A regional chain of family restaurants is short of staff at peak hours. It wants a waiter robot: a friendly wheeled figure with a head and two arms that carries one tray from the kitchen to a chosen table, greets the guests, notices when the dishes have been taken and leaves. Children will crowd round it, and soup will be spilled on it. Staff without technical training choose the table, stop the robot and change its batteries and fuses, so none of this may mean taking the body apart.

Routes are indoors and level, on tiles or vinyl. Flat markings may be laid on the floor. The trays are the chain's own: 416 x 312 x 35 mm, with a rolled rim.

The maker is a small sheet-metal and plastics shop. It has no laminating room and can't pay for large injection moulds.

| Target or limit | Value |
|---|---|
| Volume | 120 a year |
| Works cost, with the first year's tooling | €5,000 at most |
| Load on the tray | 15 kg |
| Tray rim above the floor | 780 to 1,000 mm |
| Overall height | 1,300 to 1,700 mm |
| Width; length with tray | 600; 800 mm at most |
| Turn on the spot | within a 1,100 mm circle |
| Mass, empty | 55 kg at most, for two people to lift |
| Top speed | 0.4 m/s at least |
| Emergency stop | latching, to ISO 13850; at rest within 250 mm from top speed |
| Working time on one charge | 8 h |
| Hollows in the floor | up to 5 mm deep |
| Floor markings | 2 mm thick at most |
| Head turn | 60° each way at 90°/s |

**Design reasoning**

**Fifteen kilos held out in front**

The tray has to hang clear of the body. I put its centre 303 mm ahead of the wheel axis, which leaves about 40 mm between its rear rim and the waist. The load is 147 N. I budget 42 kg for the robot, with its centre of mass an estimated 18 mm behind the wheels. Loaded, the centre moves to (42 x 18 − 15 x 303) / 57 = −66, or 66 mm ahead of the wheels. The front castors swivel 242 mm ahead and trail 23 mm, so they touch the floor at least 219 mm ahead.

That balance also settles the batteries. Eight hours at an average of 40 W take 320 Wh. Two 12 V, 20 Ah sealed lead blocks in series hold 480 Wh. They weigh 12 kg and stand low, 127 mm behind the axis. A 3 kg lithium pack would cost more and let the loaded centre run out to 103 mm ahead. Here the weight is useful.

**Turning under the tray**

Two driven wheels stand near the middle of the base, with a pair of castors in front and another behind. The tray's rounded corner then sweeps a radius of 492 mm, a circle of 984 mm. With the driven wheels back at the rear castors the circle would be 1,330 mm, over the limit. A two-wheeled balancer would turn as well but falls when the stop button cuts its power.

Six wheels on an uneven floor can leave the driven pair hanging. Each drive therefore slides on two 12 mm posts and can drop 8 mm under two springs of 1.65 N/mm. On a level floor it bears on rubber buffers, so the wheels, 360 mm apart, steady the body sideways.

**Wheel torque and the axle**

A 3,000 rpm motor through 50:1 turns a 150 mm wheel at 60 rpm, which is 0.47 m/s. Accelerating 57 kg at 0.5 m/s² takes 28.5 N, and rolling takes about 11 N. That is 1.5 N m a wheel. The drive gives 2.5 N m working and is limited to 5 N m; the gearbox allows 6 and the coupling 9.

The gearbox shaft shouldn't carry the robot. An Oldham coupling passes only torque to a 15 mm steel axle in two 6202 bearings. If all 57 kg land on one wheel, the outer bearing sees 559 x 27 / 17.5 = 860 N, well within its static rating of about 3.7 kN.

**Finding the way and stopping**

Laser mapping needs no marks but strains the cost aim, and a painted line disappears under spilled sauce. I use magnetic strip 1.2 mm thick, with radio tags at the tables. One guide sensor looks through a window in the steel chassis, 27 mm above the floor. The other sits in a plastic hood on the front of the nose, at 22.5 mm.

The stop button drops two changeover relays in series. Either one alone cuts both motor drivers and the neck, and lays a 12 ohm resistor across the drivers' supply, so the rolling motors brake without power. I estimate 1 m/s² at most, half of what would lift the loaded tail.

**Arms that only hold**

Powered shoulders would have to hold the tray all day. The job needs no arm movement, so each arm is a welded L of 25 x 25 x 2 mm steel tube. The load acts 371 mm ahead of the shoulder, which gives 55 N m. If one arm takes it all, the upper tube sees about 50 MPa at its screw holes, against a yield of 235. Two M8 screws 26 mm apart then carry 2.1 kN each across the joint, with a dowel beside them.

A stainless cross bar joins the forearms and carries an aluminium cradle. The tray rests there on four 40 kg load sensors, which tell when the dishes have gone. Hooks and side stops only locate it, so it lifts off for washing. The sensors are potted, their junction box is sealed, and the hands have drain holes.

**One column from deck to neck**

The 4 mm steel chassis lies 20 mm above the floor, with ribs 18 mm high. Pillars carry two aluminium decks, and a 40 x 40 x 2 mm column stands on the upper one. The payload bends it with 147 x 0.331 = 49 N m. At its weakest section, the 25 mm cable hole, that is about 25 MPa.

**A head that turns round its own cable**

A servo directly under the head would block the cable and carry the head on its output shaft. Instead a hollow spindle runs in two ball bearings, and the servo stands behind it and drives through 32 and 64 teeth. Bringing a 1.5 kg head to 90°/s in 0.1 s takes about 0.3 N m; the drive gives 0.9 N m working. The head's 120° of travel needs 240° of the servo's 270.

**A skin for 120 a year**

A steel mould for one half of the skirt, at an assumed €60,000, would add €500 to each of the first year's robots. The base, skirt and torso are therefore vacuum-formed in 3 mm ABS. This asks for draft, 2.5° on the skirt and 3° on the base, and for a skirt and torso that part into front and back at one seam. Small pieces with bosses and undercuts are sintered in PA12, which needs no tool. Plates are laser-cut, and round parts turned.

Motors, wheels, castors, bearings, sensors, servo and screen are bought. I make the motor driver, main and face boards.

**Cables and the order of building**

One loom climbs inside the column and branches to the back, the left arm and the head. Small in-line plugs pass the bores at shoulder and neck, so arm and head come off. The motor leads have slack for the suspension.

The chassis gets its castors, posts and drives first, then batteries and the lower deck with its boards. The base cover goes over them, and upper deck, column, skirt, arms, torso back, tray and head follow. The two main fuses and the batteries come out through a screwed hatch in the skirt. The opening between its rails is 236 mm wide and a battery is 181.

**Check against the brief**

- Volume: not shown. None of the processes needs an injection mould, but the shop's hours for ten robots a month have yet to be worked out.
- Works cost: not costed; parts, labour and the first year's tooling must be added up against the €5,000 before release. Formed shells, lead batteries, fixed arms and the floor strip serve it.
- Load of 15 kg: met by calculation in the arms and the column; the whole load path is to be tested with a full tray.
- Tray rim: met, 887 mm.
- Height: met, 1,500 mm.
- Width and length: met, 508 and 715 mm.
- Turning circle: met, 984 mm.
- Mass: the budget is 42 kg, but my estimate of the pieces comes nearer 48. Both meet 55, and at 48 kg each wheel needs about 1.6 N m, or 1.8 if ballasted to 55, still within its 2.5; to be weighed.
- Speed: met, 0.47 m/s.
- Stopping distance: estimated at 155 mm, or 155 x 70 / 57 = 190 mm if ballasted to 55 kg, to be tested.
- ISO 13850: the button latches. To be assessed. Each of the two relays cuts and brakes by itself, lest one welded contact defeat the stop: merely cut off, the loaded robot could coast 57 x 0.47² / (2 x 11) = 0.57 m. Before each start the controller closes one relay at a time. If the neck's supply then comes on, the other relay is welded, and the robot stays where it is.
- Eight hours: met by calculation with new batteries, at two thirds of their charge. They must be replaced before age leaves them less than 320 Wh.
- Hollows of 5 mm: sinking in is met, at the driven wheels by their 8 mm of drop. At the tail two acetal skids stand 9 mm clear, as it can sink 5 x 228 / 160 = 7 mm if both rear castors sink 5 mm. Skids 3 mm clear would catch a backward push earlier, but rub in such a hollow. Climbing out is not met: with both front castors in the hollow the loaded robot leans forward, which brings its centre of mass from 66 to about 80 mm ahead. From rest at a sharp edge, 219 + 15 = 234 mm ahead, these castors, of 25 mm radius, then need about 559 x 80 / 234 x 15 / 20 = 143 N together, and the drives at their limit give 2 x 5 / 0.075 − 11 = 122 N. Larger front castors must be fitted.
- Floor markings: met by the strip, 1.2 mm, and by the tags, bought as adhesive labels no thicker than that.
- Head turn: range met, speed to be tested.
- Choosing the table, greeting, noticing empty trays: the touch screen, voice module and load sensors are in the model; their control software has still to be written and tried.
- Spilled soup: to be tested. The hatch's eight vent slots lie open above the batteries and first need hoods, which the model lacks.
- Batteries and fuses without taking the body apart: met. The batteries and the two main fuses come out through the hatch. But the leads on the four battery poles can be swapped by mistake; for untrained staff they need keyed plugs, which aren't drawn yet. Changing a fuse on the main board would need half the skirt off, so the small ones there reset themselves. They trip below what their supplies can give: at 2.2 A for the 12 V parts and 2.7 A for the neck, each on a 3 A converter, and at 1 A for the voice, on a 2 A regulator.

The narrow base has a price. I estimate that a sideways push of 60 to 70 N at the shoulder tips the empty robot, which a child can do. Backward, at the same height of 1,110 mm, 42 x 9.81 x (160 − 18) / 1,110 = 53 N lifts its front. The skids land only at 6.8°. At rest on them, with its centre of mass taken 500 mm up, the robot withstands 42 x 9.81 x 157 / 1,110 = 58 N, where skids 3 mm clear would give 73 N. But a push of 53 N that is kept up swings it hard enough to carry it over them. A wider track, rear castors set farther back and low ballast must steady it, though even the full 600 mm and 55 kg can't withstand more than 55 x 9.81 x 300 / 1,110 = 146 N sideways. Tests must then show that it still stops within 250 mm and that a child can't push it over; if one can, the chain must be asked to allow more width or weight before release. Six ultrasonic sensors look ahead and behind, but there is no bumper; contact is noticed only when a driven wheel stalls. Soft contact strips on the base and ahead of the tray must drop both relays at a touch; the turning circle leaves them 550 − 492 = 58 mm ahead of the tray. From top speed the robot runs on farther than that, so among guests it must creep slowly enough to stop within their give. There is no holding brake, so the route must stay level. The stop button is on the back, out of reach of a guest in front, so another is needed beside one of the hands; its seat, its seal against soup and its leads through the arm are to be worked out, as are the strips' give, fixing and leads. Safety among crowding children is therefore missed so far. The model that follows still has the narrow base without ballast, its rear castors no farther back, and neither contact strips nor a second button; all of these must be put right before its release.

design.py (build123d, millimetres) builds the pieces and their assembly, and ends with product, the parts list, where each made piece names the folder of its shop programs. Its other words: bodies: what moves as one, the first standing still; joins: how the copies of a body hold; joints: a tree, each at 0 in the pose drawn; stops: copies that meet at the end of a range; couples: gears, screws, belts and cables; rolls: how it runs on the floor; springs: their two ends; cables: drawn only; order: each copy with the way it comes from, and how far; show: about six seconds of the product at work; along: threaded on before the wire is fixed; carries: the load of its use; yearly: how many are made in a year; spec: the ratings, loads, sizes and flows of such a product; drives: what moves each axis; tools: tool points with their payload. Part 1 of 5:

FILE: design.py
"""Track-following restaurant waiter robot. It faces -y; its left is +x."""

import functools
import math
from bisect import bisect
from itertools import accumulate

from build123d import *


# ---------------------------------------------------------------- sizes: skin
SIDES = (1, -1)  # left, right
WALL = 3
THIN, ARM_WALL = 2.5, 2  # sintered covers and upper arms
BOND, SEAM = 0.1, 0.18  # glue line; seam between formed shells
LOOSE = 0.25  # play on each side of a cover that slides on
MID = 28  # y of the column, the neck and the seam of the shells

BASE_R, NOSE_R, NOSE_Y, NOSE_BLEND = 254, 158, -168, 300
BASE_LOW, BASE_TOP, BASE_FLAT_R, BASE_OPEN_R = 18, 133, 236, 228
BASE_DRAFT, BASE_SLOPE, BASE_EDGE = 3, 7, 7
SONAR_Z, SONAR_D, SONAR_L, SONAR_TURNS = 103, 18, 24, (-38, 0, 38)
REAR_SONAR_TURNS = (48, 90, 132)
NOSE_RIB_T, NOSE_RIB_TURN, NOSE_RIB_SOLE, NOSE_RIB_TIP = 8, 7, 275, (310, 14)  # radius of the sole's end; radius and depth of the tip
HOOD_W, HOOD_FRONT, HOOD_LOW, HOOD_TOP, HOOD_R = 104, -384, 20, 89, 38
HOOD_SCREW_TURN, HOOD_SCREW_Z, HOOD_CABLE_D = 13, 66, 10
RING_R, RING_LOW, RING_TOP, RING_DRAFT, RING_EDGE = 243, 139, 206, 3, 6
RING_LAP, RING_FOOT_T, RING_FOOT_H, RING_FEET = 2.5, 8, 20, 6  # the ring runs in under the skirt, and stands on the base cover

# Skirt and torso: z, half width, front y, back y, and how flat front and back are (1 is an ellipse).
BODY_ROWS = [
    (130, 224, -213, 228, 1.2, 1.03),
    (250, 222, -211, 227, 1.2, 1.03),
    (390, 213, -205, 216, 1.3, 1.0),
    (515, 200, -195, 204, 1.4, 1.0),
    (620, 182, -175, 194, 1.45, 1.0),
    (700, 164, -150, 184, 1.4, 1.1),
    (750, 148, -130, 171, 1.4, 1.2),
    (790, 131, -114, 145, 1.45, 1.3),
    (830, 114, -105, 118, 1.5, 1.5),
    (875, 109, -103, 108, 1.7, 1.6),
    (930, 112, -113, 114, 1.9, 1.7),
    (985, 122, -126, 126, 2.1, 1.9),
    (1040, 134, -140, 140, 2.3, 2.1),
    (1085, 139, -147, 148, 2.4, 2.3),
    (1110, 140, -144, 150, 2.4, 2.4),
    (1135, 140, -120, 152, 2.2, 2.5),
    (1158, 134, -78, 152, 1.6, 2.5),
    (1173, 119, -50, 149, 1.2, 2.2),
    (1184, 98, -31, 135, 1.0, 1.6),
    (1191, 70, -21, 104, 1.0, 1.0),
    (1195, 47, -13, 77, 1.0, 1.0),
    (1199, 31, -3, 59, 1.0, 1.0),
]
HEM_Z, WAIST_Z, TORSO_TOP = RING_TOP + 1, 822, BODY_ROWS[-1][0]
SKIN_DRAFT, SECTION_STEP = 2.5, 13
SHOULDER_DRAFT, SHOULDER_DRAFT_Z = 7, 1158  # more draft where the shoulders level off
CORNER_POWER = 10  # how crisply the flats run into the sides
# Side panel: z, front edge y, back edge y
PANEL_ROWS = [(HEM_Z, -144, 150), (260, -103, 146), (330, -72, 140), (400, -68, 135), (480, -73, 130), (560, -71, 124), (630, -52, 120), (690, -8, 116), (730, 56, 112)]
PANEL_T, PANEL_GAP, PANEL_RISE, PANEL_LAND, PANEL_BEVEL, PANEL_ARCH, PANEL_RELIEF = 2.2, 0.2, 6, 5, 22, 2, 0.5
MAGNET_D, MAGNET_T, PANEL_MAGNETS = 15, 3, [(-13, 280), (19, 280), (11, 620)]  # turn from the seam, z
KICK_LOW_W, KICK_TOP_W, KICK_TOP, KICK_ARCH, KICK_T, KICK_EDGE = 248, 216, 246, 5, 8, 4
HATCH_W, HATCH_LOW, HATCH_TOP, HATCH_R, HATCH_GAP, HATCH_LAP = 280, 222, 470, 14, 1, 16
HATCH_SCREWS = [(s * (HATCH_W / 2 - 12), z) for s in SIDES for z in (HATCH_LOW + 28, HATCH_TOP - 28)]
VENT_W, VENT_H, VENTS = 60, 8, [(s * 50, z) for s in SIDES for z in range(392, 441, 16)]  # air for the batteries
SCREEN_Z, SCREEN_Y, SCREEN_T, SCREEN_R = 1085, 160, 4, 4
SCREEN_FACE, SCREEN_CUT, SCREEN_HOLES, BEZEL = (138, 112), (119, 93), (128, 102), (146, 120)
BUTTON_Z, STOP_X, POWER_X, STOP_HOLE, POWER_HOLE = 968, -28, 30, 22.5, 19.5  # IEC 60947-5-1 hole for the stop

SHOULDER_Y, SHOULDER_Z, SHOULDER_HOLE = 68, 1110, 48
CAP_IN, CAP_OUT, CAP_H, CAP_DEPTH, CAP_RIM, CAP_COVER = 146, 248, 116, 98, 5, 2
CAP_EDGE, CAP_CORNER, CAP_SCREWS, BAND_WRAP, BAND_SINK, COLLAR_D, COLLAR_IN = 2.5, 3.5, (174, 211), 132, 1.5, 92, 141
CAP_X, BAND_R, BAND_W = CAP_OUT - CAP_H / 2, CAP_H / 2 - BAND_SINK, CAP_DEPTH - 2 * (CAP_RIM + LOOSE)
CAP_LEDGE, CAP_STAYS, CAP_STAY_Z, CAP_BOSS, BAND_SCREW_TURN, BAND_SCREW_Y = 3, 26, 31, 8, 122, 37
ARM_X, FOREARM_Z = 208, 832
# Upper arm: z, centre x, half width, half depth
UPPER_ROWS = [(795, 211, 32, 35), (880, 211, 31, 34), (965, 206, 29, 33), (1080, 201, 28, 32)]
# Forearm: y, half width, lowest z, highest z, fullness
FOREARM_ROWS = [(-258, 23, 811, 853, 2.8), (-160, 26, 809, 859, 3.4), (-60, 32, 807.5, 870, 4), (30, 36, 806, 877, 4.6), (125, 39, 804, 882, 5)]
ELBOW_Z = 843  # the mitre crosses the upper arm's axis here
FOREARM_HEEL, WRIST_HOLE = 107, 32.5  # the hole fits the corners of the arm's tube
# Hand: y, centre x, half width, lowest z, highest z
HAND_ROWS = [(-392, 196, 4, 837, 842), (-388, 197, 12, 832, 844), (-378, 200, 18, 825, 845), (-358, 204, 23, 817, 847), (-330, 207, 25, 812, 850), (-295, 208, 25, 810, 853), (-258, 208, 23, 811, 853)]
CUFF_Y, CUFF_GROOVE = -268, 0.8
DRAIN_Y, DRAIN_D = -300, 4
TRAY_W, TRAY_L, TRAY_H, TRAY_Y, TRAY_Z = 416, 312, 35, -303, 852
TRAY_T, TRAY_RIM, TRAY_LEAN, TRAY_R = 0.8, 9, 27, 38
TRAY_BEAD, BEAD_R, BEAD_W, BEAD_H = (272, 184), 24, 24, 2.5

NECK_D, NECK_STUB, NECK_TOP = 80, 10, 1250
NECK_HOLE = NECK_D - 4 * WALL - 4 * BOND
HEAD_R, HEAD_Z, HEAD_T, HEAD_CHIN = 133, 1367, 2.5, -123
CHIN_HOLE = 94  # it leaves a blunt edge round the neck
VISOR_T, VISOR_GAP = 2, 1  # it is set into the head, with a groove all round
MASK_R, MASK_T, MASK_BACK, MASK_LOW, MASK_TOP = HEAD_R - HEAD_T - BOND, 1.5, -28, -86, 92
# Half of the visor's edge from the front: x and z from the head's centre
VISOR_EDGE = [(0, 84), (55, 76), (96, 58), (118, 38), (124, 20), (119, -6), (99, -37), (58, -66), (0, -78)]
EAR_D, EAR_OUT, EAR_SEAT, EAR_PORT, EAR_HOLE, EAR_RINGS = 68, 139, 129, 50, 3, [(8, 6), (14, 12), (24, 16)]
PINHOLE_D, PINHOLE_WAY = 3, (197, -7)  # ahead of the right ear: turn about z, and rise
EYE_X, EYE_Z, EYE_W, EYE_H, BROW_Z, BROW_W, BROW_ARCH, BROW_T = 33, 24, 32, 17, 43, 24, 6, 5
MOUTH_Z, MOUTH_W, MOUTH_H, LENS_BACK, LENS_TIP, PUPIL_D = -31, 52, 14, -106, 2, 10
# Scarf: angle from the front, reach from the neck's axis, z of its top
SCARF_ROWS = [(0, 156, 1216), (15, 141, 1216), (35, 115, 1218), (60, 99, 1223), (90, 90, 1229), (135, 72, 1231), (180, 64, 1231)]
SCARF_ROLL, SCARF_FOLD = 26, 4  # width of the rolled collar, height of the folds below it

# ---------------------------------------------------------------- sizes: all that the covers hide
PITCH = {3: 0.5, 4: 0.7, 5: 0.8, 6: 1, 8: 1.25, 10: 1.5}
CLEAR = {2.9: 3.2, 3: 3.4, 3.5: 3.9, 4: 4.5, 5: 5.5, 6: 6.6, 8: 8.5, 10: 11}
PILOT = {2.9: 2.3, 3.5: 2.8}  # for tapping screws
CLINCH = {4: (5.4, 7.9, 2), 5: (6.4, 8.7, 2), 6: (8.7, 11, 4)}  # self-clinching nuts: hole, body and its height
LEAD_IN, THREAD_DEPTH, AXLE_THREAD = 0.5, 16, 12
SLIDING_FIT, RUNNING_FIT, PUSH_FIT, BEARING_FIT = -0.08, -0.04, -0.03, 0.01  # on the shaft's diameter
SPIGOT_PLAY, CLIP_PLAY, SPACER_COLLAR = 0.1, 0.1, 3.5
EDGE_BREAK = 0.3  # chamfer on the cut edges of chassis and cradle, which a hand can reach; they are drawn square

CHASSIS_Z, CHASSIS_T, CHASSIS_R, CHASSIS_NOSE_R, CHASSIS_CORNER = 20, 4, 238, 132, 2
CHASSIS_WINDOWS = [(0, 200, 90), (-150, 170, 36)]  # y, width, length: air for the motors and the batteries
QUARTER_HOLES, QUARTER_HOLE_D = (304, 296), 36  # they lighten the plate outside its ribs
CHASSIS_TOP = CHASSIS_Z + CHASSIS_T
KEEL_X, KEEL_FRONT, KEEL_BACK, KEEL_H, KEEL_TOE, KEEL_TAPER = 122, -216, 118, 18, 6, 40
TAB_W, TAB_GAP, COVER_TURNS, COVER_SCREW_Z = 20, 0.35, (-27, 36, 90, 144, 207), 62
CHARGE_TURN, CHARGE_Z, CHARGE_D = 58, 95, 16  # GX16 socket
# The castors hold the body in pitch, as far fore and aft as they swing clear of the cover; the drive wheels hold it in roll.
# Two skids at the tail stay clear when the rear castors sink 5 into a hollow, and land when it is pushed back by 6.8 degrees.
FRONT_CASTOR, REAR_CASTOR = (70, -242), (76, 183)
SKID_AT, SKID_D, SKID_LIFT, SKID_CHAMFER, SKID_WELL, SKID_FLOOR = (26, 228), 20, 9, 3, 9, 6
CASTOR_H, CASTOR_D, CASTOR_TRAIL, CASTOR_PLATE, CASTOR_HOLES, CASTOR_ROOM = 70, 50, 23, 60, 48, 104
BRIDGE_T, BRIDGE_W, BRIDGE_REACH, BRIDGE_HOLES, BOX_STANDOFF_D = 3, 65, 55, 24, 7.1
CARRIER_Y, CARRIER, CARRIER_T, CARRIER_WINDOW, CARRIER_HOLES, SENSOR_HOLES = 95, (160, 54), 3, (124, 46), 142, 70
GUIDE, READER, GUIDE_FRONT_Y = (90, 25, 17), (90, 50, 14), -360

WHEEL_D, WHEEL_W, TRACK, RIM_D, WHEEL_SLOT = 150, 40, 360, 130, (52, 132)
AXLE_Z, AXLE_D, AXLE_IN, AXLE_COLLAR, HUB_IN = WHEEL_D / 2, 15, 128, 20, 180
HUB_OUT = (TRACK + WHEEL_W) / 2
AXLE_OUT = HUB_OUT - 0.5
KEY_W, KEY_L, KEY_SEAT, KEY_WAY, KEY_XS = 5, 12, 3, 2.3, (136, 190)  # DIN 6885
WHEEL_BEARING, WHEEL_BEARING_XS = (15, 35, 11), (147.5, 165)  # 6202
AXLE_CLIP, BLOCK_CLIP = (14.3, 1, 2.2, 3.6), (37, 1.5, -3.4, -5.4)  # DIN 471 and 472: groove diameter, thickness, back, lugs
BLOCK_IN, BLOCK_OUT, BLOCK_D, BLOCK_SPIGOT, BLOCK_LIP = 143, 178.5, 46, 42, 29
BLOCK_FLANGE, BLOCK_FLANGE_T, BLOCK_HOLES = 68, 6, 41
FELT_T, MOTOR_LEAD_X, MODULE_EAR, SERVO_EAR, SCREEN_DEPTH, STOP_DEPTH = 2, 20, 3, 2.5, 34, 44
COUPLING_D, COUPLING_IN, COUPLING_L, COUPLING_HUB = 38, 104, 38, 15  # each shaft ends 1 short of the sliding disc
COUPLING_SCREWS = (COUPLING_HUB / 2, COUPLING_L - COUPLING_HUB / 2)
MOTOR_FACE, MOTOR_SQUARE, GEARHEAD_L, MOTOR_L, MOTOR_D, MOTOR_PILOT, MOTOR_PCD, MOTOR_SHAFT_L = 98, 80, 46, 50, 76, 34, 94, 20
SLIDE_Z, SLIDE_T, SLIDE_OUT, MOTOR_LEG_W, BLOCK_LEG_W, EAR_R = 129, 4, 150, 84, 56, 21
SLIDE_TOP = SLIDE_Z + SLIDE_T
TENON_W, TENON_PITCH = 14, 50
POST_X, POST_Y, POST_D, POST_HEX, POST_STUD, TRAVEL = 165, 97, 12, 17, 16, 8
POST_PILOT, POST_RELIEF, POST_FLOAT, POST_WASHER = 3.5, 2.5, 0.5, (10.5, 20, 2)
SLEEVE_Z, SLEEVE_L, SLEEVE_D, SLEEVE_COLLAR = SLIDE_Z - 20, 40, 24, 28
BUSH_D, BUSH_L, BUSH_FLANGE, BUSH_T, BUFFER_D, BUFFER_T, BUFFER_GIVE = 18, 12, 24, 3, 22, 10, 1.5
POST_SHOULDER = SLEEVE_Z - BUSH_T - TRAVEL - BUFFER_T
POST_TOP = SLEEVE_Z + SLEEVE_L + BUSH_T + BUFFER_T  # on a level floor the drives bear on their upper buffers, 70 Shore A, about 340 N/mm a side: the whole weight on one wheel takes up their give
RETAINER_D, RETAINER_SPIGOT, RETAINER_T = 35, 8, 4
SPRING_D, SPRING_WIRE, SPRING_COILS, SPRING_FREE = 30, 2, 4.5, 50  # 1.65 N/mm: with the drive's weight, 80 N press a wheel into a dip
SPRING_L = POST_TOP + RETAINER_SPIGOT - SLIDE_TOP

BATTERY, BATTERY_Y, BATTERY_POLE = (181, 77, 167), 127, (75, 23)  # 12 V 20 Ah block
HANDLE_W, HANDLE_T, HANDLE_LAP, HANDLE_RISE = 20, 0.6, 100, 25
POLE_D, POLE_H, POLE_WELL, POLE_WELL_DEPTH, BOOT_T, BOOT_BORE = 12, 6, 24, 12, 1.5, 11.6
BOX_T, BOX_WALL, BOX_EAR_X, BOX_EAR_RIM, BOX_LEG_Y, BOX_LEG_L = 2, 38, 119, 8, 88, 60
BOX_Z = CHASSIS_TOP + BOX_LEG_L
BATTERY_Z = BOX_Z + BOX_T
BATTERY_TOP = BATTERY_Z + BATTERY[2]
STRAP_W, STRAP_FOOT, STRAP_SCREW_X, PAD, PAD_T, PAD_SQUEEZE = 40, 17, 107, (150, 36), 5, 1.5
PAD_ROOM = PAD_T - PAD_SQUEEZE  # foam on all four sides and on top takes up the blocks' tolerance of 2
PILLAR_AT, PILLAR_L, PILLAR_HEX, PILLAR_STUD = (212, 136), 190, 13, 14
DECK_T, DECK_R, DECK_Z = 3, 204, CHASSIS_TOP + PILLAR_L
DECK_TOP = DECK_Z + DECK_T
SKIRT_TURNS, SKIRT_SCREW_Z, WAIST_TURNS, WAIST_SCREW_Z = (-18, -162, 18, 162), 240, (-62, -118, 50, 130), 813
SEAM_TAB, SEAM_TAB_T, SEAM_TAB_Z, SEAM_TURNS = (50, 24), 7, 510, (4, 176)
UPPER_DECK, UPPER_DECK_T, UPPER_DECK_LIP, UPPER_DECK_Z = (236, 176), 4, 22, DECK_TOP + PILLAR_L
GROMMET_HOLE, SENSOR_GROMMET, MOTOR_GROMMET_X, LOOM_HOLE = 20, (40, -68), 108, 28
RAIL_Y, RAIL_L, RAIL_SCREWS, RAIL_W, RAIL_H = -5, 172, 158, 35, 7.5  # EN 60715
FUSE_X, CHARGE_FUSE_X, RELAY_XS, TERMINAL_X, CLAMP_Y, CLAMP_H = -58, -28, (11, -9), 45, 30, 52
TERMINAL_PITCH, TERMINAL_WAYS = (15, 9), 8
RESISTOR, RESISTOR_AT, RESISTOR_HOLES = (16, 28, 15), (140, 100), 40
BREAKER_AT, BREAKER_BODY, BREAKER_D, BREAKER_NECK = (-70, 505), (14.5, 29, 42), 12, 11
CONVERTER, CONVERTER_AT, CONVERTER_HOLES = (32, 44, 18), (130, -108), 54
BOARD_T, BOARD_HOLE, BOARD_MARGIN, STANDOFF_D, STANDOFF_L = 1.6, 3.2, 5, 4.2, 12
BOARD_Z = DECK_Z + STANDOFF_L
MAIN_BOARD, MAIN_Y, DRIVER_BOARD, DRIVER_X = (176, 90), -132, (66, 94), 158
MAIN_HOLES = [(a * (MAIN_BOARD[0] / 2 - BOARD_MARGIN), b * (MAIN_BOARD[1] / 2 - BOARD_MARGIN)) for a in (1, 0, -1) for b in SIDES]
# Keyed sockets, from the middle of their boards
MAIN_SOCKETS = {
    "left driver": (66, 38), "left sonar": (47, 38), "middle sonar": (31, 38), "front guide": (15, 38), "relay": (-11, 38), "tag": (-25, 38),
    "rear guide": (-40, 38), "right sonar": (-55, 38), "charger": (-70, 38), "right driver": (-72, 22), "12 V": (78, -22), "5 V": (-78, -22),
    "load cell": (58, -38), "dish": (38, -38), "power": (18, -38), "stop": (-14, -38), "screen": (-30, -38), "servo": (-46, -38), "head": (-64, -38),
    "rear left sonar": (47, 27), "rear middle sonar": (31, 27), "rear right sonar": (-33, 27),
}
CHARGER_PITCH = 2  # JST PH
DRIVER_SOCKETS = {"supply": (0, 39), "motor": (-21, 21), "hall": (-20, -24), "control": (0, -40)}

COLUMN, TUBE_T, TUBE_R, FOOT, FOOT_T, FOOT_HOLES, FOOT_BORE = 40, 2, 4, 108, 6, 80, 34
FOOT_Z = UPPER_DECK_Z + UPPER_DECK_T
COLUMN_Z, COLUMN_TOP = FOOT_Z + FOOT_T, SHOULDER_Z + COLUMN / 2
GUSSET_T, GUSSET_H, GUSSET_LAP, GUSSET_TOE = 3, 48, 18, 6
LOOM_EXIT_Z, LOOM_EXIT_D, BAR_ENTRY_X = 925, 25, 85
# In-line plugs; those of the arm and the head, of 1.25 pitch, pass the liners of the shoulder and the neck
ARM_PLUG, HEAD_PLUG, SERVO_PLUG, SCREEN_PLUG, BUTTON_PLUG, BREAKER_PLUG = (14, 8, 3.2), (14, 9.3, 4.2), (22, 10, 4), (18, 12, 5), (24, 13, 7), (24, 16, 8)
SERVO_PLUG_X, SCREEN_PLUG_X, BUTTON_PLUG_Z, BREAKER_PLUG_X = 65, -65, 890, -30
BAR_END, END_PLATE, END_PLATE_T, SHOULDER_BOLTS, SHOULDER_BORE, DOWEL_D, DOWEL_L = 118, 48, 8, 13, 11, 6, 16
ARM_TUBE, ARM_PLATE_T, ARM_PLATE_W, ARM_PLATE_LOW, ARM_PLATE_TOP = 25, 6, 44, -62, 38
SPACER_D, SPACER_IN, SPACER_OUT = 44, BAR_END + END_PLATE_T, ARM_X - ARM_TUBE / 2 - ARM_PLATE_T
ARM_TOP, ARM_END = SHOULDER_Z - 20, -319
ELBOW_PLATE, ELBOW_HEEL, ELBOW_TOE, ELBOW_PLATE_T = 42, 6, 10, 2
UPPER_SCREW_ZS, BOSS_D, BOSS_FLOOR = (910, 1010), 12, 4
CROSS_Y, CROSS_TUBE, CROSS_T, CROSS_PLATE, CROSS_PLATE_T, CROSS_SCREWS = -288, (30, 15), 1.5, (58, 26), 6, 45
CRUSH_BORE, CRUSH_D, CRUSH_PLAY = 5.3, 8, 0.3  # the longest sleeve still slides into the narrowest stock tube
CROSS_END, CROSS_PLATE_Z = ARM_X - ARM_TUBE / 2 - CROSS_PLATE_T, FOREARM_Z - 5
TRAY_PADS, TRAY_PAD_D, TRAY_PAD_T = (316, 228), 12, 5  # under the corners of the tray's floor
CELL, CELL_TIP, CELL_ROOT, CELL_HOLES = (38, 76, 4), 8, 24, (26, 14)
CELL_REACH = CELL[1] - CELL_TIP - CELL_ROOT / 2  # from its pad to the middle of its screws
CRADLE_T, CRADLE_RAIL, CRADLE_ARM, SADDLE, SADDLE_X, SADDLE_HOLES = 5, 52, 24, (30, 66, 5), 140, 50
CRADLE_TOP = TRAY_Z - TRAY_PAD_T - CELL[2]
CRADLE_Z = CRADLE_TOP - CRADLE_T
CROSS_TOP = CRADLE_Z - SADDLE[2]
HOOK_W, HOOK_LOW, HOOK_TOP, HOOK_OUT, HOOK_SCREW_YS = 16, 832, 874, 158, (84, 104)
SIDE_STOP_T, SIDE_STOP_TOP, SIDE_STOP_XS, TRAY_PLAY = 5, 868, (158, 170), 1
POD_YS, POD, POD_X, POD_Z, POD_SCREWS, DISH_SENSOR = (-236, -334), (26, 32, 18), 225, 890, 24, (12, 24, 11)
POD_RAIL_Z, POD_RAIL_T = 858, 4
JUNCTION, JUNCTION_Y, JUNCTION_SCREWS, JUNCTION_ROOF, PORT_D, PORT_L, PORT_PITCH = (56, 36, 20), -20, 40, 3, 8, 12, (11, 10)
RANGER, RANGER_X = (30, 13, 12), -100
WAIST_RIB, CHEST_RIB, BACK_RIB, RIB_T, RIB_PAD, RIB_SCREWS, RIB_SCREW_UP = (802, 844), (1030, 1056), (998, 1022), 3.5, 6, 20, 12
TORSO_SCREWS = [(s * x, z) for x, z in ((55, 834), (82, 1012)) for s in SIDES]

NECK_PLATE_T, NECK_BEARING, NECK_BEARING_ZS = 4, (20, 32, 7), (6, 31)  # 6804
NECK_SPACER_D, DISTANCE_RING = 23.5, 5
NECK_PLATE, NECK_PLATE_AT, LINER_T, LINER_PAST = (88, 112), (6, 17), 0.5, 6
NECK_Z = COLUMN_TOP + NECK_PLATE_T
HOUSING_D, HOUSING_L, HOUSING_LIP, HOUSING_SPIGOT, HOUSING_FLANGE, HOUSING_FLANGE_T, HOUSING_PCD, SPIGOT_L = 42, 40, 28, 38, 70, 6, 60, 3
SPINDLE_CLIP, HOUSING_CLIP = (19, 1.2, 2.6, 4), (33.7, 1.2, -3.2, -5.4)
SPINDLE_L, SPINDLE_BORE, SPINDLE_D, SPINDLE_FLANGE, SPINDLE_FLANGE_T, SPINDLE_HOLES = 120, 14, 27, 48, 8, 26
MODULE, GEAR_TEETH, PINION_TEETH, BACKLASH, GEAR_Z, GEAR_W, GEAR_BORE, GEAR_HUB, GEAR_L = 1, 64, 32, 0.1, 42.5, 6, 23, 39, 16
GEAR_SCREW_Z, PINION_W, PINION_BORE = (GEAR_W + GEAR_L) / 2, 8, 6.5
HORN_D, HORN_T, HORN_TOP, HORN_PCD = 20, 2.5, 17, 14
SERVO_X, SERVO_TURN, SERVO_LIFT = MODULE * (GEAR_TEETH + PINION_TEETH) / 2, 90, 30  # behind the neck, where the torso's back lays all its screws open
SERVO, SERVO_Y, SERVO_HOLES, SPLINE_D, SPLINE_TOP = (20, 40.4), -10.1, (10, 49.5), 5.9, 15.4  # standard servo, 25-tooth spline
SERVO_PLATE, SERVO_PLATE_T, SERVO_GLAND, SERVO_LEAD_Z = (46, 76), 5, (6, 4, 4), -22
# From the middle of the case: the rear standoffs stand under its ear, the front ones wide of its lead
SERVO_FRONT, SERVO_REAR, SERVO_STRIDE = ([(s * w / 2, y) for s in SIDES] for w, y in ((SERVO_HOLES[0], -SERVO_HOLES[1] / 2), (SERVO_HOLES[0], SERVO_HOLES[1] / 2), (34, -32)))
MOUNT_Z, MOUNT_T, MOUNT_H = NECK_Z + SPINDLE_L - HEAD_Z, 4, 22
FACE_BRACKET_W, FACE_BRACKET_Y, FACE_POST, FACE_BOARD, FACE_Z, FACE_HOLES = 56, -58, 40, (108, 124), 5, (40, 112)
FACE_CORNER, FACE_SOCKET, HEAD_GROMMET = 20, (42, -12), 18
VOICE_MODULE, VOICE_Z, SPEAKER_D, SPEAKER_H, SPEAKER_SEAT = (32, 44, 12), -8, 36, 5.5, 4
HEAD_SCREW_WAYS = [(55, -50), (125, -50), (90, 83)]  # turn about z, and rise

# ---------------------------------------------------------------- helpers
UP = (Align.CENTER, Align.CENTER, Align.MIN)
DOWN = (Align.CENTER, Align.CENTER, Align.MAX)
CUT, KEEP = Mode.SUBTRACT, Mode.INTERSECT


def tan(degrees):
    return math.tan(math.radians(degrees))


def polar(r, degrees):
    return r * math.cos(math.radians(degrees)), r * math.sin(math.radians(degrees))


def grid(w, h, x=0, y=0):
    return [(x + a * w / 2, y + b * h / 2) for a in SIDES for b in SIDES]


def facing(at, way):
    """A place whose z points that way, with x level."""
    way = Vector(way).normalized()
    return Location(Plane(at, (1, 0, 0) if abs(way.Z) > 0.99 else Vector(0, 0, 1).cross(way), way))


def rod(d, start, end):
    run = Vector(end) - Vector(start)
    return Solid.make_cylinder(d / 2, run.length, Plane(facing(start, run)))


def block(x0, x1, y0, y1, z0, z1):
    return Solid.make_box(abs(x1 - x0), abs(y1 - y0), abs(z1 - z0), Plane((min(x0, x1), min(y0, y1), min(z0, z1))))


def turned(profile):
    return Solid.revolve(half_section(profile), 360, Axis.Z)


def between(rows, at):
    """The row at any station, on curves that pass through the given rows without overshoot."""
    k = min(max(bisect([r[0] for r in rows], at) - 1, 0), len(rows) - 2)
    h = rows[k + 1][0] - rows[k][0]
    t, out = (at - rows[k][0]) / h, []
    for i in range(1, len(rows[0])):
        a, b, c = ((rows[j + 1][i] - rows[j][i]) / (rows[j + 1][0] - rows[j][0]) for j in (max(k - 1, 0), k, min(k + 1, len(rows) - 2)))
        p, q = (2 * u * b / (u + b) if u * b > 0 else 0 for u in (a, c))
        bend = t * (1 - t) * ((p - b) * (1 - t) - (q - b) * t) if 0 <= t <= 1 else 0
        out.append(rows[k][i] + h * (b * t + bend))
    return out


def solve(miss, low, high):
    """Where miss changes its sign."""
    rising = miss(high) > miss(low)
    for _ in range(20):
        low, high = (low, (low + high) / 2) if (miss((low + high) / 2) > 0) == rising else ((low + high) / 2, high)
    return (low + high) / 2


def curve(points, closed=False):
    return Edge.make_spline([Vector(p) for p in points], periodic=closed, parameters=list(range(len(points) + closed)))


def oval(a, b, fullness, count=28):
    """Points round a superellipse: fullness 2 is an ellipse, 6 nearly square."""
    ways = [polar(1, 360 * k / count - 90) for k in range(count)]
    return [(a * u * (s := (abs(u) ** fullness + abs(v) ** fullness) ** (-1 / fullness)), b * v * s) for u, v in ways]


def skin_xy(turn, z):
    """The body's outline at height z: turn 0 is the left seam, 90 the back, -90 the front."""
    half, front, back, flat_front, flat_back = between(BODY_ROWS, z)
    u, v = polar(1, turn)
    depth, flat = (back - MID, flat_back) if v > 0 else (MID - front, flat_front)
    s = (math.hypot(u, v / flat) ** CORNER_POWER + (1 - flat**-CORNER_POWER) * v**CORNER_POWER) ** (-1 / CORNER_POWER)
    draft = SKIN_DRAFT + SHOULDER_DRAFT * max(z - SHOULDER_DRAFT_Z, 0) / (TORSO_TOP - SHOULDER_DRAFT_Z)
    return (half - depth * abs(v) * s * tan(draft)) * u * s, MID + depth * v * s


def skin_normal(turn, z):
    (x0, y0), (x1, y1), (x2, y2), (x3, y3) = skin_xy(turn - 0.1, z), skin_xy(turn + 0.1, z), skin_xy(turn, z - 0.05), skin_xy(turn, z + 0.05)
    n = (y1 - y0, x0 - x1, 10 * ((x1 - x0) * (y3 - y2) - (y1 - y0) * (x3 - x2)))
    return tuple(v / math.hypot(*n) for v in n)


def skin(turn, z, out=0):
    """The point at height z that lies so far outside the body's surface."""
    foot, n = z, (0, 0, 0)
    for _ in range(3 if out else 0):
        n = skin_normal(turn, foot)
        foot = z - out * n[2]
    x, y = skin_xy(turn, foot)
    return x + out * n[0], y + out * n[1], z


def on_skin(turn, z):
    return facing(skin(turn, z), skin_normal(turn, z))


def on_back(x, z):
    return on_skin(solve(lambda turn: skin_xy(turn, z)[0] - x, 0, 180), z)


@functools.cache
def levels(low, high):
    """Heights of the sections, closer where the surface levels off."""
    fine = [low + (high - low) * (1 - (1 - k / 600) ** 2) for k in range(601)]
    rims = [[skin(turn, z) for turn in (-90, 45)] for z in fine]
    run = [0, *accumulate(max(map(math.dist, a, b)) / SECTION_STEP for a, b in zip(rims, rims[1:]))]
    count = max(round(run[-1]), 4)
    return [low, *(fine[bisect(run, run[-1] * k / count)] for k in range(1, count)), high]


@functools.cache
def skin_face(side, low, high, out):
    """The front (-1) or back (1) of the body between two heights, grown by out: the face, and its lower, upper, right and left edge."""
    wires = []
    for z in levels(low, high):
        turns = [side * 180 * k / 24 for k in range(25)]
        if z == low or high < TORSO_TOP:
            points = [Vector(skin(turn, z, out)) for turn in turns]
        else:
            points = [Vector(skin(turn, z)) + Vector(skin_normal(turn, z) if z < TORSO_TOP else (0, 0, 1)) * out for turn in turns]
        points[0].Y = points[-1].Y = MID
        wires.append(Wire([curve(points)]))
    face = Shell.make_loft(wires).faces()[0]
    up, across = (sorted(face.edges(), key=lambda edge: (edge @ 0.5).dot(way)) for way in (Vector(0, 0, 1), Vector(1, 0, 0)))
    return face, up[0], up[-1], across[0], across[-1]


def chord(edge):
    return Edge.make_line(edge @ 0, edge @ 1)


def rungs(a, b):
    return [Edge.make_line(a @ t, min((b @ 0, b @ 1), key=lambda p: (p - a @ t).length)) for t in (0, 1)]


def closed(curved, rims):
    return Solid(Shell([*curved, *(Face(Wire(edges)) for edges in rims)])).fix()


def half_body(side, low, high, out=0):
    face, lower, upper, right, left = skin_face(side, low, high, out)
    return closed([face], [[lower, chord(lower)], [upper, chord(upper)], [chord(lower), right, chord(upper), left]])


def layer(side, low, high, inner=-WALL, outer=0):
    """What lies between two distances from the body's surface."""
    a, b = skin_face(side, low, high, outer), skin_face(side, low, high, inner)
    if high < TORSO_TOP:
        return closed([a[0], b[0]], [[p, q, *rungs(p, q)] for p, q in zip(a[1:], b[1:])])
    parting = [*a[3:], *b[3:], chord(a[2]), chord(b[2]), *rungs(a[1], b[1])]
    return closed([a[0], b[0]], [[a[1], b[1], *rungs(a[1], b[1])], [a[2], chord(a[2])], [b[2], chord(b[2])], parting])


def seam(side):
    return Plane((0, MID + side * SEAM / 2, 0), z_dir=(0, side, 0))


def neck_stub(side, d, high, down=6):
    return rod(d, (0, MID, TORSO_TOP - down), (0, MID, TORSO_TOP + high)) & block(-d, d, MID, MID + side * d, 0, HEAD_Z)


def base_body(inset=0, low=BASE_LOW):
    """The base as a solid: round behind, blended into a nose, its top falling toward the rim."""
    flare = (BASE_LOW - low) * tan(BASE_DRAFT) - inset
    y = ((BASE_R + NOSE_BLEND) ** 2 - (NOSE_R + NOSE_BLEND) ** 2 + NOSE_Y**2) / (2 * NOSE_Y)
    centre, nose = Vector(math.sqrt((BASE_R + NOSE_BLEND) ** 2 - y**2), y), Vector(0, NOSE_Y)
    a, b = centre.normalized() * (BASE_R + flare), nose + (centre - nose).normalized() * (NOSE_R + flare)
    top, far = BASE_TOP - inset, 2 * BASE_R
    with BuildPart(mode=Mode.PRIVATE) as base:
        with BuildSketch(Plane.XY.offset(low)):
            with BuildLine():
                ThreePointArc(a, (0, BASE_R + flare), (-a.X, a.Y))
                RadiusArc((-a.X, a.Y), (-b.X, b.Y), NOSE_BLEND - flare)
                ThreePointArc((-b.X, b.Y), (0, NOSE_Y - NOSE_R - flare), b)
                RadiusArc(b, a, NOSE_BLEND - flare)
            make_face()
        extrude(amount=top - low + 5, taper=BASE_DRAFT)
        add(turned([(0, low), (far, low), (far, top - (far - BASE_FLAT_R) * tan(BASE_SLOPE)), (BASE_FLAT_R, top), (0, top)]), mode=KEEP)
        fillet([e for e in base.edges() if BASE_TOP / 2 < e.bounding_box().min.Z < top - 0.1], BASE_EDGE - inset)
    return base.part


def on_base(turn, z, r=BASE_R, y=0):
    x1, y1 = polar(r - (z - BASE_LOW) * tan(BASE_DRAFT), turn)
    return facing((x1, y + y1, z), (*polar(1, turn), tan(BASE_DRAFT)))


def on_nose(turn, z):
    return on_base(turn - 90, z, NOSE_R, NOSE_Y)


def ring_body(inset=0, low=RING_LOW):
    radius = lambda z: RING_R - inset - (z - RING_LOW) * tan(RING_DRAFT)
    cone = Solid.make_cone(radius(low), radius(RING_TOP - inset), RING_TOP - inset - low, Plane((0, 0, low)))
    return cone.fillet(RING_EDGE - inset, cone.edges().group_by(Axis.Z)[-1])


def panel_line(z, out, spare=0):
    """Points across the left side panel: a land on the skirt, a bevel, the raised field, and down again."""
    front, back = between(PANEL_ROWS, z)
    first, last = (solve(lambda turn: skin_xy(turn, z)[1] - y, -80, 80) for y in (front, back))
    width = math.dist(skin_xy(first, z), skin_xy(last, z))
    points = []
    for k in range(33):
        share = -spare / width + (1 + 2 * spare / width) * (k / 32 - 0.09 * math.sin(2 * math.pi * k / 32))
        t = min(max((min(share, 1 - share) * width - PANEL_LAND) / PANEL_BEVEL, 0), 1)
        fade = min(max((PANEL_ROWS[-1][0] - z) / (4 * PANEL_BEVEL), 0), 1)
        turn = first + (last - first) * share
        over_seam = PANEL_RELIEF * math.exp(-((turn / 6) ** 2))
        points.append(skin(turn, z, out + over_seam + PANEL_RISE * t * t * (3 - 2 * t) * fade * fade * (3 - 2 * fade)))
    return points


def panel_levels(spare=0):
    low, high = PANEL_ROWS[0][0] - spare, PANEL_ROWS[-1][0] + spare
    return [low + (high - low) * k / 120 for k in range(121)]


def panel_outline():
    front, back = (curve([(0, between(PANEL_ROWS, z)[k], z) for z in panel_levels()]) for k in (0, 1))
    return Wire([front, back, *(Edge.make_three_point_arc(front @ t, (front @ t + back @ t) / 2 + Vector(0, 0, PANEL_ARCH), back @ t) for t in (0, 1))])


def back_window(w, h, r, z):
    """A prism through the back of the body."""
    outline = Wire.make_rect(w, h, Plane((0, MID + 20, z), (1, 0, 0), (0, 1, 0)))
    return Solid.extrude(Face(outline).fillet_2d(r, outline.vertices()), (0, BASE_R, 0))


def hatch_window(grow):
    return back_window(HATCH_W + 2 * grow, HATCH_TOP - HATCH_LOW + 2 * grow, max(HATCH_R + grow, 5), (HATCH_LOW + HATCH_TOP) / 2)


def visor_edge(grow=0):
    """The visor's closed edge, from the head's centre."""
    half = [(x * (s := 1 + grow / math.hypot(x, z)), 0, z * s) for x, z in VISOR_EDGE]
    return Edge.make_spline([Vector(p) for p in half + [(-x, y, z) for x, y, z in half[-2:0:-1]]], periodic=True)


def visor_prism(grow=0):
    return Solid.extrude(Face(Wire([visor_edge(grow)])), (0, -2 * HEAD_R, 0))


def ball(r):
    return Solid.make_sphere(r, angle1=-90, angle2=90).rotate(Axis.Z, 90)


def cap_outline(inset=0, corner=0):
    """The D of a shoulder cap, about the shoulder's axis."""
    r, x, left = CAP_H / 2 - inset, CAP_X, CAP_IN + inset
    face = Face(Wire([*Wire.make_polygon([(x, r), (0, r), (0, -r), (x, -r)], close=False).edges(), Edge.make_three_point_arc((x, -r), (x + r, 0), (x, r))])).split(Plane.YZ.offset(left))
    return face.fillet_2d(corner, face.vertices().group_by(Axis.X)[0]) if corner else face


def upper_body(inset=0):
    rows = [(z + inset * (z > ELBOW_Z), x, a - inset, b - inset) for z, x, a, b in UPPER_ROWS]
    return Solid.make_loft([Wire([curve([(x + u, SHOULDER_Y - v, z) for u, v in oval(a, b, 4.5)], True)]) for z, x, a, b in rows])


def forearm_body(inset=0):
    """Closed at both ends, as it leaves its mould; the hollow is squarer toward the elbow, for an even wall."""
    (y, a, low, high, n), *rest = FOREARM_ROWS
    rows = [(y + inset, a, low, high, n), *[(y, a, low, high, n * a / (a - inset)) for y, a, low, high, n in rest]]
    body = Solid.make_loft([Wire([curve([(u, y, (low + high) / 2 + v) for u, v in oval(a - inset, (high - low) / 2 - inset, n)], True)]) for y, a, low, high, n in rows])
    return body.split(Plane.XZ.offset(inset - FOREARM_HEEL)).split(ELBOW.offset(2 * WALL - inset), Keep.BOTTOM)


def hand_body(inset=0):
    tip, wrist = HAND_ROWS[0][0] + 3 * inset, HAND_ROWS[-1][0] + inset
    rows = [(y := tip + (wrist - tip) * (k / 12) ** 1.7, *between(HAND_ROWS, y)) for k in range(13)]
    return Solid.make_loft([Wire([curve([(x + u, y, (low + high) / 2 + v) for u, v in oval(a - inset, (high - low) / 2 - inset, FOREARM_ROWS[0][4])], True)]) for y, x, a, low, high in rows])


def scarf_section(turn):
    """A cut through the folded cloth, from the neck out over the shoulder."""
    from_front = min(abs(turn), 360 - turn)
    reach, top = between(SCARF_ROWS, from_front)
    u, v = polar(1, turn - 90)

    def radius(z):
        x, y = skin_xy(solve(lambda t: math.atan2(skin_xy(t, z)[1] - MID, skin_xy(t, z)[0]) - math.radians(turn - 90), -90, 90), z)
        return math.hypot(x, y - MID)

    near = NECK_D / 2 + BOND
    under = [(r := near + (reach - near) * k / 6, solve(lambda z: radius(z) - r, SHOULDER_Z, TORSO_TOP) + BOND) for k in range(7)]
    over = []
    for k in range(31):
        t = k / 30
        r, fold = near + (reach - near) * t, SCARF_FOLD * math.sin(3 * math.pi * t + math.radians(from_front) * math.sin(math.pi * t) / 2) ** 2
        across_roll = (r - near) / min(SCARF_ROLL, 0.85 * (reach - near))
        rise = (top - TORSO_TOP - 4 + 2 * SCARF_FOLD * across_roll) / (1 + across_roll**12)
        over.append((r, between(under, r)[0] + 3 + rise + fold + 7 * math.sin(math.pi * t) * (reach - near) / reach))
    under, over = ([Vector(r * u, MID + r * v, z) for r, z in line] for line in (under, over))
    return Wire([curve(over), Edge.make_line(over[-1], under[-1]), curve(under[::-1]), Edge.make_line(under[0], over[0])])


def half_section(corners):
    """A sketch through (radius, z) corners, to revolve about z."""
    return Face(Wire.make_polygon([(r, 0, z) for r, z in corners]))


def stepped(*steps, lead=LEAD_IN, inside=False):
    """Corners of a shaft or bore from (diameter, from, to) steps, with a lead-in at both ends."""
    corners = [(d / 2, z) for d, low, high in steps for z in (low, high)]
    (r0, z0), (r1, z1), way = corners[0], corners[-1], lead if inside else -lead
    return [(r0 + way, z0), (r0, z0 + lead), *corners[1:-1], (r1, z1 - lead), (r1 + way, z1)]


def bushing(outside, inside, lead=LEAD_IN):
    return half_section(stepped(*outside, lead=lead) + stepped(*inside, lead=lead, inside=True)[::-1])


def tapped(d, depth, z, way):
    """A blind tapped hole on the z axis, drilled four pitches deeper."""
    core, deep = (d - PITCH[d]) / 2, depth + 4 * PITCH[d]
    return turned([(r, z + way * s) for r, s in [(0, 0), (d / 2, 0), (d / 2, depth), (core, depth), (core, deep), (0, deep + core * tan(31))]])


def bore(place, d, deep=12, out=5):
    """A drill along a place's z, from outside to so deep."""
    return Solid.make_cylinder(d / 2, deep + out, Plane((0, 0, -deep))).moved(place)


def bent(at, turn, width, t, *legs):
    """Sheet that runs on from an edge of a flat base toward turn, through (angle, length) legs; positive angles fold up, inside radius t."""
    p, heading, sides = Vector(0, 0, t / 2), 0, ([], [])
    across = lambda a: Vector(-polar(1, a)[1], 0, polar(1, a)[0])
    for angle, length in legs:
        r = math.copysign(1.5 * t, angle)
        centre, run = p + across(heading) * r, across(heading + angle - 90) * length
        for edges, s in zip(sides, SIDES):
            arc = [centre - across(heading + angle * k) * (r - s * t / 2) for k in (0, 0.5, 1)]
            edges += [Edge.make_three_point_arc(*arc), Edge.make_line(arc[2], arc[2] + run)]
        heading += angle
        p = centre - across(heading) * r + run
    ends = [Edge.make_line(sides[0][k] @ u, sides[1][k] @ u) for k, u in ((0, 0), (-1, 1))]
    return Solid.extrude(Face(Wire(sides[0] + sides[1] + ends)), (0, width, 0)).moved(Pos(*at) * Rot(0, 0, turn) * Pos(0, -width / 2, 0))


def shell_tab(screw, z, t):
    """A tab of a level plate at height z, bent up to lie behind the shell at a screw."""
    n, seat = screw.z_axis.direction, (screw * Pos(0, 0, -WALL - TAB_GAP)).position
    turn, rise = math.degrees(math.atan2(n.Y, n.X)), math.degrees(math.asin(n.Z))
    high = seat.Z - z - 2 * t
    back = (2 * t - high * n.Z) / math.hypot(n.X, n.Y)
    root = (seat.X - polar(back, turn)[0], seat.Y - polar(back, turn)[1], 0)
    stub = block(-30, 0, -TAB_W / 2, TAB_W / 2, 0, t).moved(Pos(*root) * Rot(0, 0, turn))
    return [stub, bent(root, turn, TAB_W, t, (90 + rise, round(high) + 9))]


def sharp_corners(outline):
    """The vertices at which an outline's edges don't run smoothly into each other."""
    ways = lambda at: [edge % u for edge in outline.edges() for u in (0, 1) if (edge @ u - Vector(at)).length < 0.001]
    return [corner for corner in outline.vertices() if Vector.cross(*ways(corner)).length > 0.1]


def box_section(w, h, wall, r):
    outer, inner = Face.make_rect(w, h), Face.make_rect(w - 2 * wall, h - 2 * wall)
    return Face(outer.fillet_2d(r, outer.vertices()).outer_wire(), [inner.fillet_2d(r - wall, inner.vertices()).outer_wire()])


def gear_outline(teeth):
    """Involute spur teeth, 20 degrees."""
    pitch = MODULE * teeth / 2
    base, tip, root = polar(pitch, 20)[0], pitch + MODULE, pitch - 1.25 * MODULE
    roll = lambda r: math.tan(a := math.acos(min(base / r, 1))) - a
    half = lambda r: math.degrees((math.pi * MODULE / 2 - BACKLASH) / (2 * pitch) + roll(pitch) - roll(r))
    edges = []
    for k in range(teeth):
        a = 360 * k / teeth
        edges += [Edge.make_three_point_arc(*(polar(r, a + s * half(r)) for r in (root, pitch, tip))) for s in SIDES]
        edges += [Edge.make_line(polar(tip, a - half(tip)), polar(tip, a + half(tip))), Edge.make_line(polar(root, a + half(root)), polar(root, a + 360 / teeth - half(root)))]
    return Face(Wire(edges))


def shoulder_holes(bolt):
    """The faces of the shoulder's pattern, for a sketch: two screws, a dowel and the cable's way."""
    return [Face(Wire.make_circle(d / 2, Plane((x, y, 0)))) for d, x, y in [(bolt, SHOULDER_BOLTS, 0), (bolt, -SHOULDER_BOLTS, 0), (DOWEL_D, 0, SHOULDER_BOLTS), (SHOULDER_BORE, 0, 0)]]


def feature_outline(kind, side=0, grow=0):
    """An eye, a brow or the mouth from the front, about the head's centre."""
    x = side * EYE_X
    z, w, over, under = {"eye": (EYE_Z, EYE_W, EYE_H / 2, -EYE_H / 2), "brow": (BROW_Z - 4, BROW_W + 14, BROW_ARCH + BROW_T + 2, BROW_ARCH + 1), "mouth": (MOUTH_Z, MOUTH_W, -2, -MOUTH_H)}[kind]
    lens = Face(Wire([Edge.make_three_point_arc((x - w / 2, 0, z), (x, 0, z + h), (x + w / 2, 0, z)) for h in (over, under)]))
    edge = lens.fillet_2d(LENS_TIP, lens.vertices()).outer_wire()
    return Face(edge.offset_2d(grow) if grow else edge)


def on_head(turn, rise):
    r, z = polar(HEAD_R, rise)
    return facing((*polar(r, turn), z), (*polar(r, turn), z))


def ring_opening():
    return [skin(turn, RING_TOP, -RING_LAP) for turn in range(90, 450, 3)]


FEATURES = [("eye", 1), ("eye", -1), ("brow", 1), ("brow", -1), ("mouth", 0)]
ELBOW = Plane((0, SHOULDER_Y, ELBOW_Z), (1, 0, 0), (0, 1, 1))
WRIST = facing((0, FOREARM_ROWS[0][0], FOREARM_Z), (0, -1, 0))
# Castors: rear left, rear right, front right, front left, each turned so that x and y point outward
CORNERS = [Pos(s * x, y) * Rot(0, 0, 90 * k) for k, (s, (x, y)) in enumerate([(1, REAR_CASTOR), (-1, REAR_CASTOR), (-1, FRONT_CASTOR), (1, FRONT_CASTOR)])]
BOX_FIXINGS = [(s * (REAR_CASTOR[0] + BRIDGE_HOLES), y) for y in (REAR_CASTOR[1], BOX_LEG_Y) for s in SIDES]
SKIDS = [(s * SKID_AT[0], SKID_AT[1]) for s in SIDES]
COVER_SCREWS = [on_base(turn, COVER_SCREW_Z) for turn in COVER_TURNS]
HOOD_SCREWS = [on_nose(s * HOOD_SCREW_TURN, HOOD_SCREW_Z) for s in SIDES]
SONARS = [on_nose(-turn, SONAR_Z) for turn in SONAR_TURNS] + [on_base(turn, SONAR_Z) for turn in REAR_SONAR_TURNS]
CHARGE = on_base(CHARGE_TURN, CHARGE_Z)
SKIRT_SCREWS = [on_skin(turn, SKIRT_SCREW_Z) for turn in SKIRT_TURNS]
WAIST_SCREWS = [on_skin(turn, WAIST_SCREW_Z) for turn in WAIST_TURNS]
SEAM_SCREWS = [on_skin(turn, SEAM_TAB_Z) for turn in SEAM_TURNS]
MAGNETS = [on_skin(90 - s * (90 - turn), z) for s in SIDES for turn, z in PANEL_MAGNETS]
BREAKER = on_back(*BREAKER_AT)
HATCH_PLACES = [on_back(x, z) for x, z in HATCH_SCREWS]
TORSO_PLACES = [on_back(x, z) for x, z in TORSO_SCREWS]
STOP, POWER = on_back(STOP_X, BUTTON_Z), on_back(POWER_X, BUTTON_Z)
HEAD_SCREWS = [on_head(*way) for way in HEAD_SCREW_WAYS]
BAND_SCREWS = [Pos(CAP_X, s * BAND_SCREW_Y) * Rot(0, BAND_SCREW_TURN, 0) * Pos(0, 0, BAND_R) for s in SIDES]
CELL_SCREWS = [spot for x, y in grid(TRAY_PADS[0], TRAY_PADS[1] - 2 * CELL_REACH) for spot in grid(*CELL_HOLES, x, y)]
HOOK_SCREWS, SIDE_STOP_SCREWS = [(0, s * y) for s in SIDES for y in HOOK_SCREW_YS], [(s * x, 0) for s in SIDES for x in SIDE_STOP_XS]
SADDLE_SCREWS = grid(2 * SADDLE_X, SADDLE_HOLES, y=CROSS_Y - TRAY_Y)
HOUSING_SCREWS = [polar(HOUSING_PCD / 2, turn) for turn in (30, 150, 270)]
SERVO_FIXINGS = [(Rot(0, 0, SERVO_TURN) * Pos(SERVO_X + x, SERVO_Y + y)).position for x, y in SERVO_REAR + SERVO_STRIDE]

# Ports of the junction box: its left or right end, the lane from front to back, and the upper or lower row
PORTS = {"cell 1": (1, 1, 1), "cell 2": (-1, 1, 1), "cell 3": (-1, -1, 1), "cell 4": (1, -1, 1), "rear dish": (1, 1, -1), "front dish": (1, 0, 1), "load cell": (1, -1, -1), "dish": (1, 0, -1), "ranger": (-1, 1, -1)}
HORN_SCREWS = [polar(HORN_PCD / 2, turn) for turn in range(0, 360, 90)]
MOTOR_SCREWS = [polar(MOTOR_PCD / 2, turn) for turn in (45, 135, 225, 315)]
# Overlapping bores that open to the seam, so that the torso's back slides off with the arms on
SHOULDER_SLOTS = [facing((s * COLLAR_IN, y, SHOULDER_Z), (s, 0, 0)) for s in SIDES for y in reversed(range(SHOULDER_Y, MID, -SHOULDER_HOLE // 4))]
# Holes drilled in the formed shells: place and diameter
COVER_HOLES = [*((p, CLEAR[4]) for p in COVER_SCREWS), *((p, CLEAR[3.5]) for p in HOOD_SCREWS), *((p, SONAR_D) for p in SONARS), (on_nose(0, HOOD_SCREW_Z), HOOD_CABLE_D), (CHARGE, CHARGE_D + 0.5)]
SKIRT_FRONT_HOLES = [*((p, CLEAR[5]) for p in SKIRT_SCREWS[:2]), *((p, CLEAR[4]) for p in WAIST_SCREWS[:2])]
SKIRT_BACK_HOLES = [*((p, CLEAR[5]) for p in SKIRT_SCREWS[2:]), *((p, CLEAR[4]) for p in WAIST_SCREWS[2:] + SEAM_SCREWS), (BREAKER, BREAKER_D + 0.5)]
TORSO_HOLES = [*((p, CLEAR[3.5]) for p in TORSO_PLACES), (STOP, STOP_HOLE), (POWER, POWER_HOLE), *((place, SHOULDER_HOLE) for place in SHOULDER_SLOTS)]
EAR_PORTS = [(facing((s * EAR_SEAT, 0, 0), (s, 0, 0)), EAR_PORT) for s in SIDES]
PINHOLE = (on_head(*PINHOLE_WAY), PINHOLE_D)
RIBS = [(-1, *WAIST_RIB), (1, *WAIST_RIB), (-1, *CHEST_RIB), (1, *BACK_RIB)]
RIB_PLACES = [facing((s * RIB_SCREWS / 2, MID + side * (COLUMN / 2 + RIB_PAD), high + RIB_SCREW_UP), (0, side, 0)) for side, low, high in RIBS for s in SIDES]
DRIVER_HOLES = grid(DRIVER_BOARD[0] - 2 * BOARD_MARGIN, DRIVER_BOARD[1] - 2 * BOARD_MARGIN)
STANDOFFS = [(x, y + MAIN_Y) for x, y in MAIN_HOLES] + [(x + s * DRIVER_X, y) for s in SIDES for x, y in DRIVER_HOLES]
GROMMETS = [(s * x, y) for x, y in (SENSOR_GROMMET, (MOTOR_GROMMET_X, 0)) for s in SIDES]
RAIL_FIXINGS = [(s * RAIL_SCREWS / 2, RAIL_Y) for s in SIDES]
MODULE_FIXINGS = [*grid(2 * CONVERTER_AT[0], CONVERTER_HOLES, y=CONVERTER_AT[1]), *((RESISTOR_AT[0], RESISTOR_AT[1] + s * RESISTOR_HOLES / 2) for s in SIDES)]


# ---------------------------------------------------------------- pieces: skin
def make_base_cover():
    with BuildPart() as cover:
        add(base_body())
        add(base_body(WALL, 0), mode=CUT)
        with Locations((0, 0, BASE_TOP)):
            Cylinder(BASE_OPEN_R, 4 * WALL, mode=CUT)
        add([bore(place, d) for place, d in COVER_HOLES], mode=CUT)
    return cover.part


def make_nose_rib():
    """Bonded under the base cover's nose, it stands on a front castor's bridge and carries a foot that rests there."""
    roof = lambda r: BASE_TOP - WALL - BOND - (r - BASE_FLAT_R) * tan(BASE_SLOPE)
    sole, (tip, depth) = CASTOR_H + BRIDGE_T, NOSE_RIB_TIP
    with BuildPart() as nose_rib:
        with BuildSketch():
            Polygon((BASE_FLAT_R, sole), (NOSE_RIB_SOLE, sole), (tip, roof(tip) - depth), (tip, roof(tip)), (BASE_FLAT_R, roof(BASE_FLAT_R)), align=None)
        extrude(amount=NOSE_RIB_T)
    return nose_rib.part


def make_sensor_hood():
    """Carries the front guide sensor ahead of the steel chassis."""
    def outline(inset):
        solid = block(inset - HOOD_W / 2, HOOD_W / 2 - inset, HOOD_FRONT + inset, NOSE_Y, HOOD_LOW + inset, HOOD_TOP - inset)
        solid = solid.fillet(HOOD_R - inset, solid.edges().filter_by(Axis.X).group_by(Axis.Y)[0].group_by(Axis.Z)[-1])
        return solid.fillet(5 - inset, [e for e in solid.edges() if abs(e.center().X) > 1 and e.center().Z > HOOD_LOW + 5 and e.center().Y < NOSE_Y - 1])

    with BuildPart() as hood:
        add(outline(0))
        add(outline(THIN), mode=CUT)
        add([bore(place, 10, 2, 70) & outline(THIN / 2) for place in HOOD_SCREWS])
        add(base_body(low=0), mode=CUT)
        add([bore(place, PILOT[3.5], 2, 14) for place in HOOD_SCREWS], mode=CUT)
        with Locations(*[(s * SENSOR_HOLES / 2, GUIDE_FRONT_Y, HOOD_LOW) for s in SIDES]):
            Cylinder(CLEAR[4] / 2, 3 * THIN, mode=CUT)
    return hood.part


def make_hem_ring():
    with BuildPart() as hem:
        add(ring_body())
        add(ring_body(WALL, RING_LOW - 1), mode=CUT)
        extrude(Face(Wire([curve(ring_opening(), True)])), amount=10, both=True, mode=CUT)
    return hem.part


def make_ring_foot():
    """Its step takes the hem ring's lower edge, and its sole is bonded wherever it lands on the base cover."""
    wall = lambda z: RING_R - WALL - SEAM - (z - RING_LOW) * tan(RING_DRAFT)
    sole, step, top = BASE_TOP + BOND, RING_LOW - SEAM, RING_LOW + RING_FOOT_H
    with BuildPart() as foot:
        with BuildSketch():
            Polygon((BASE_OPEN_R, sole), (BASE_FLAT_R, sole), (RING_R - 1, step - 2), (RING_R - 1, step), (wall(step), step), (wall(top), top), (BASE_OPEN_R, top), align=None)
        extrude(amount=RING_FOOT_T)
    return foot.part


def make_skirt_front():
    with BuildPart() as skirt:
        add(layer(-1, HEM_Z, WAIST_Z))
        split(bisect_by=seam(-1))
        add([bore(place, d) for place, d in SKIRT_FRONT_HOLES], mode=CUT)
    return skirt.part


def make_skirt_back():
    with BuildPart() as skirt:
        add(layer(1, HEM_Z, WAIST_Z))
        split(bisect_by=seam(1))
        add(hatch_window(0), mode=CUT)
        add([bore(place, d) for place, d in SKIRT_BACK_HOLES], mode=CUT)
    return skirt.part


@functools.cache
def make_left_panel():
    """Held by magnets over the skirt's seam and its screws."""
    sections = []
    for z in panel_levels(PANEL_BEVEL):
        outer, inner = curve(panel_line(z, PANEL_GAP + PANEL_T, PANEL_LAND)), curve(panel_line(z, PANEL_GAP, PANEL_LAND)[::-1])
        sections.append(Wire([outer, Edge.make_line(outer @ 1, inner @ 0), inner, Edge.make_line(inner @ 1, outer @ 0)]))
    with BuildPart() as panel:
        add(Solid.make_loft(sections))
        extrude(Face(panel_outline()), amount=BASE_R, dir=(1, 0, 0), mode=KEEP)
    return panel.part


def mirrored(left):
    with BuildPart() as right:
        mirror(left, Plane.YZ)
    return right.part


def make_right_panel():
    return mirrored(make_left_panel())


@functools.cache
def make_left_seam_tab():
    """Bonded in the skirt's front and screwed to its back, it keeps their edges in line."""
    with BuildPart() as tab:
        add([layer(side, SEAM_TAB_Z - SEAM_TAB[1], SEAM_TAB_Z + SEAM_TAB[1], -WALL - SEAM_TAB_T, -WALL - BOND) for side in SIDES])
        with Locations((BASE_R, MID, SEAM_TAB_Z)):
            Box(BASE_R, *SEAM_TAB, mode=KEEP)
        add(bore(SEAM_SCREWS[0], PILOT[3.5]), mode=CUT)
    return tab.part
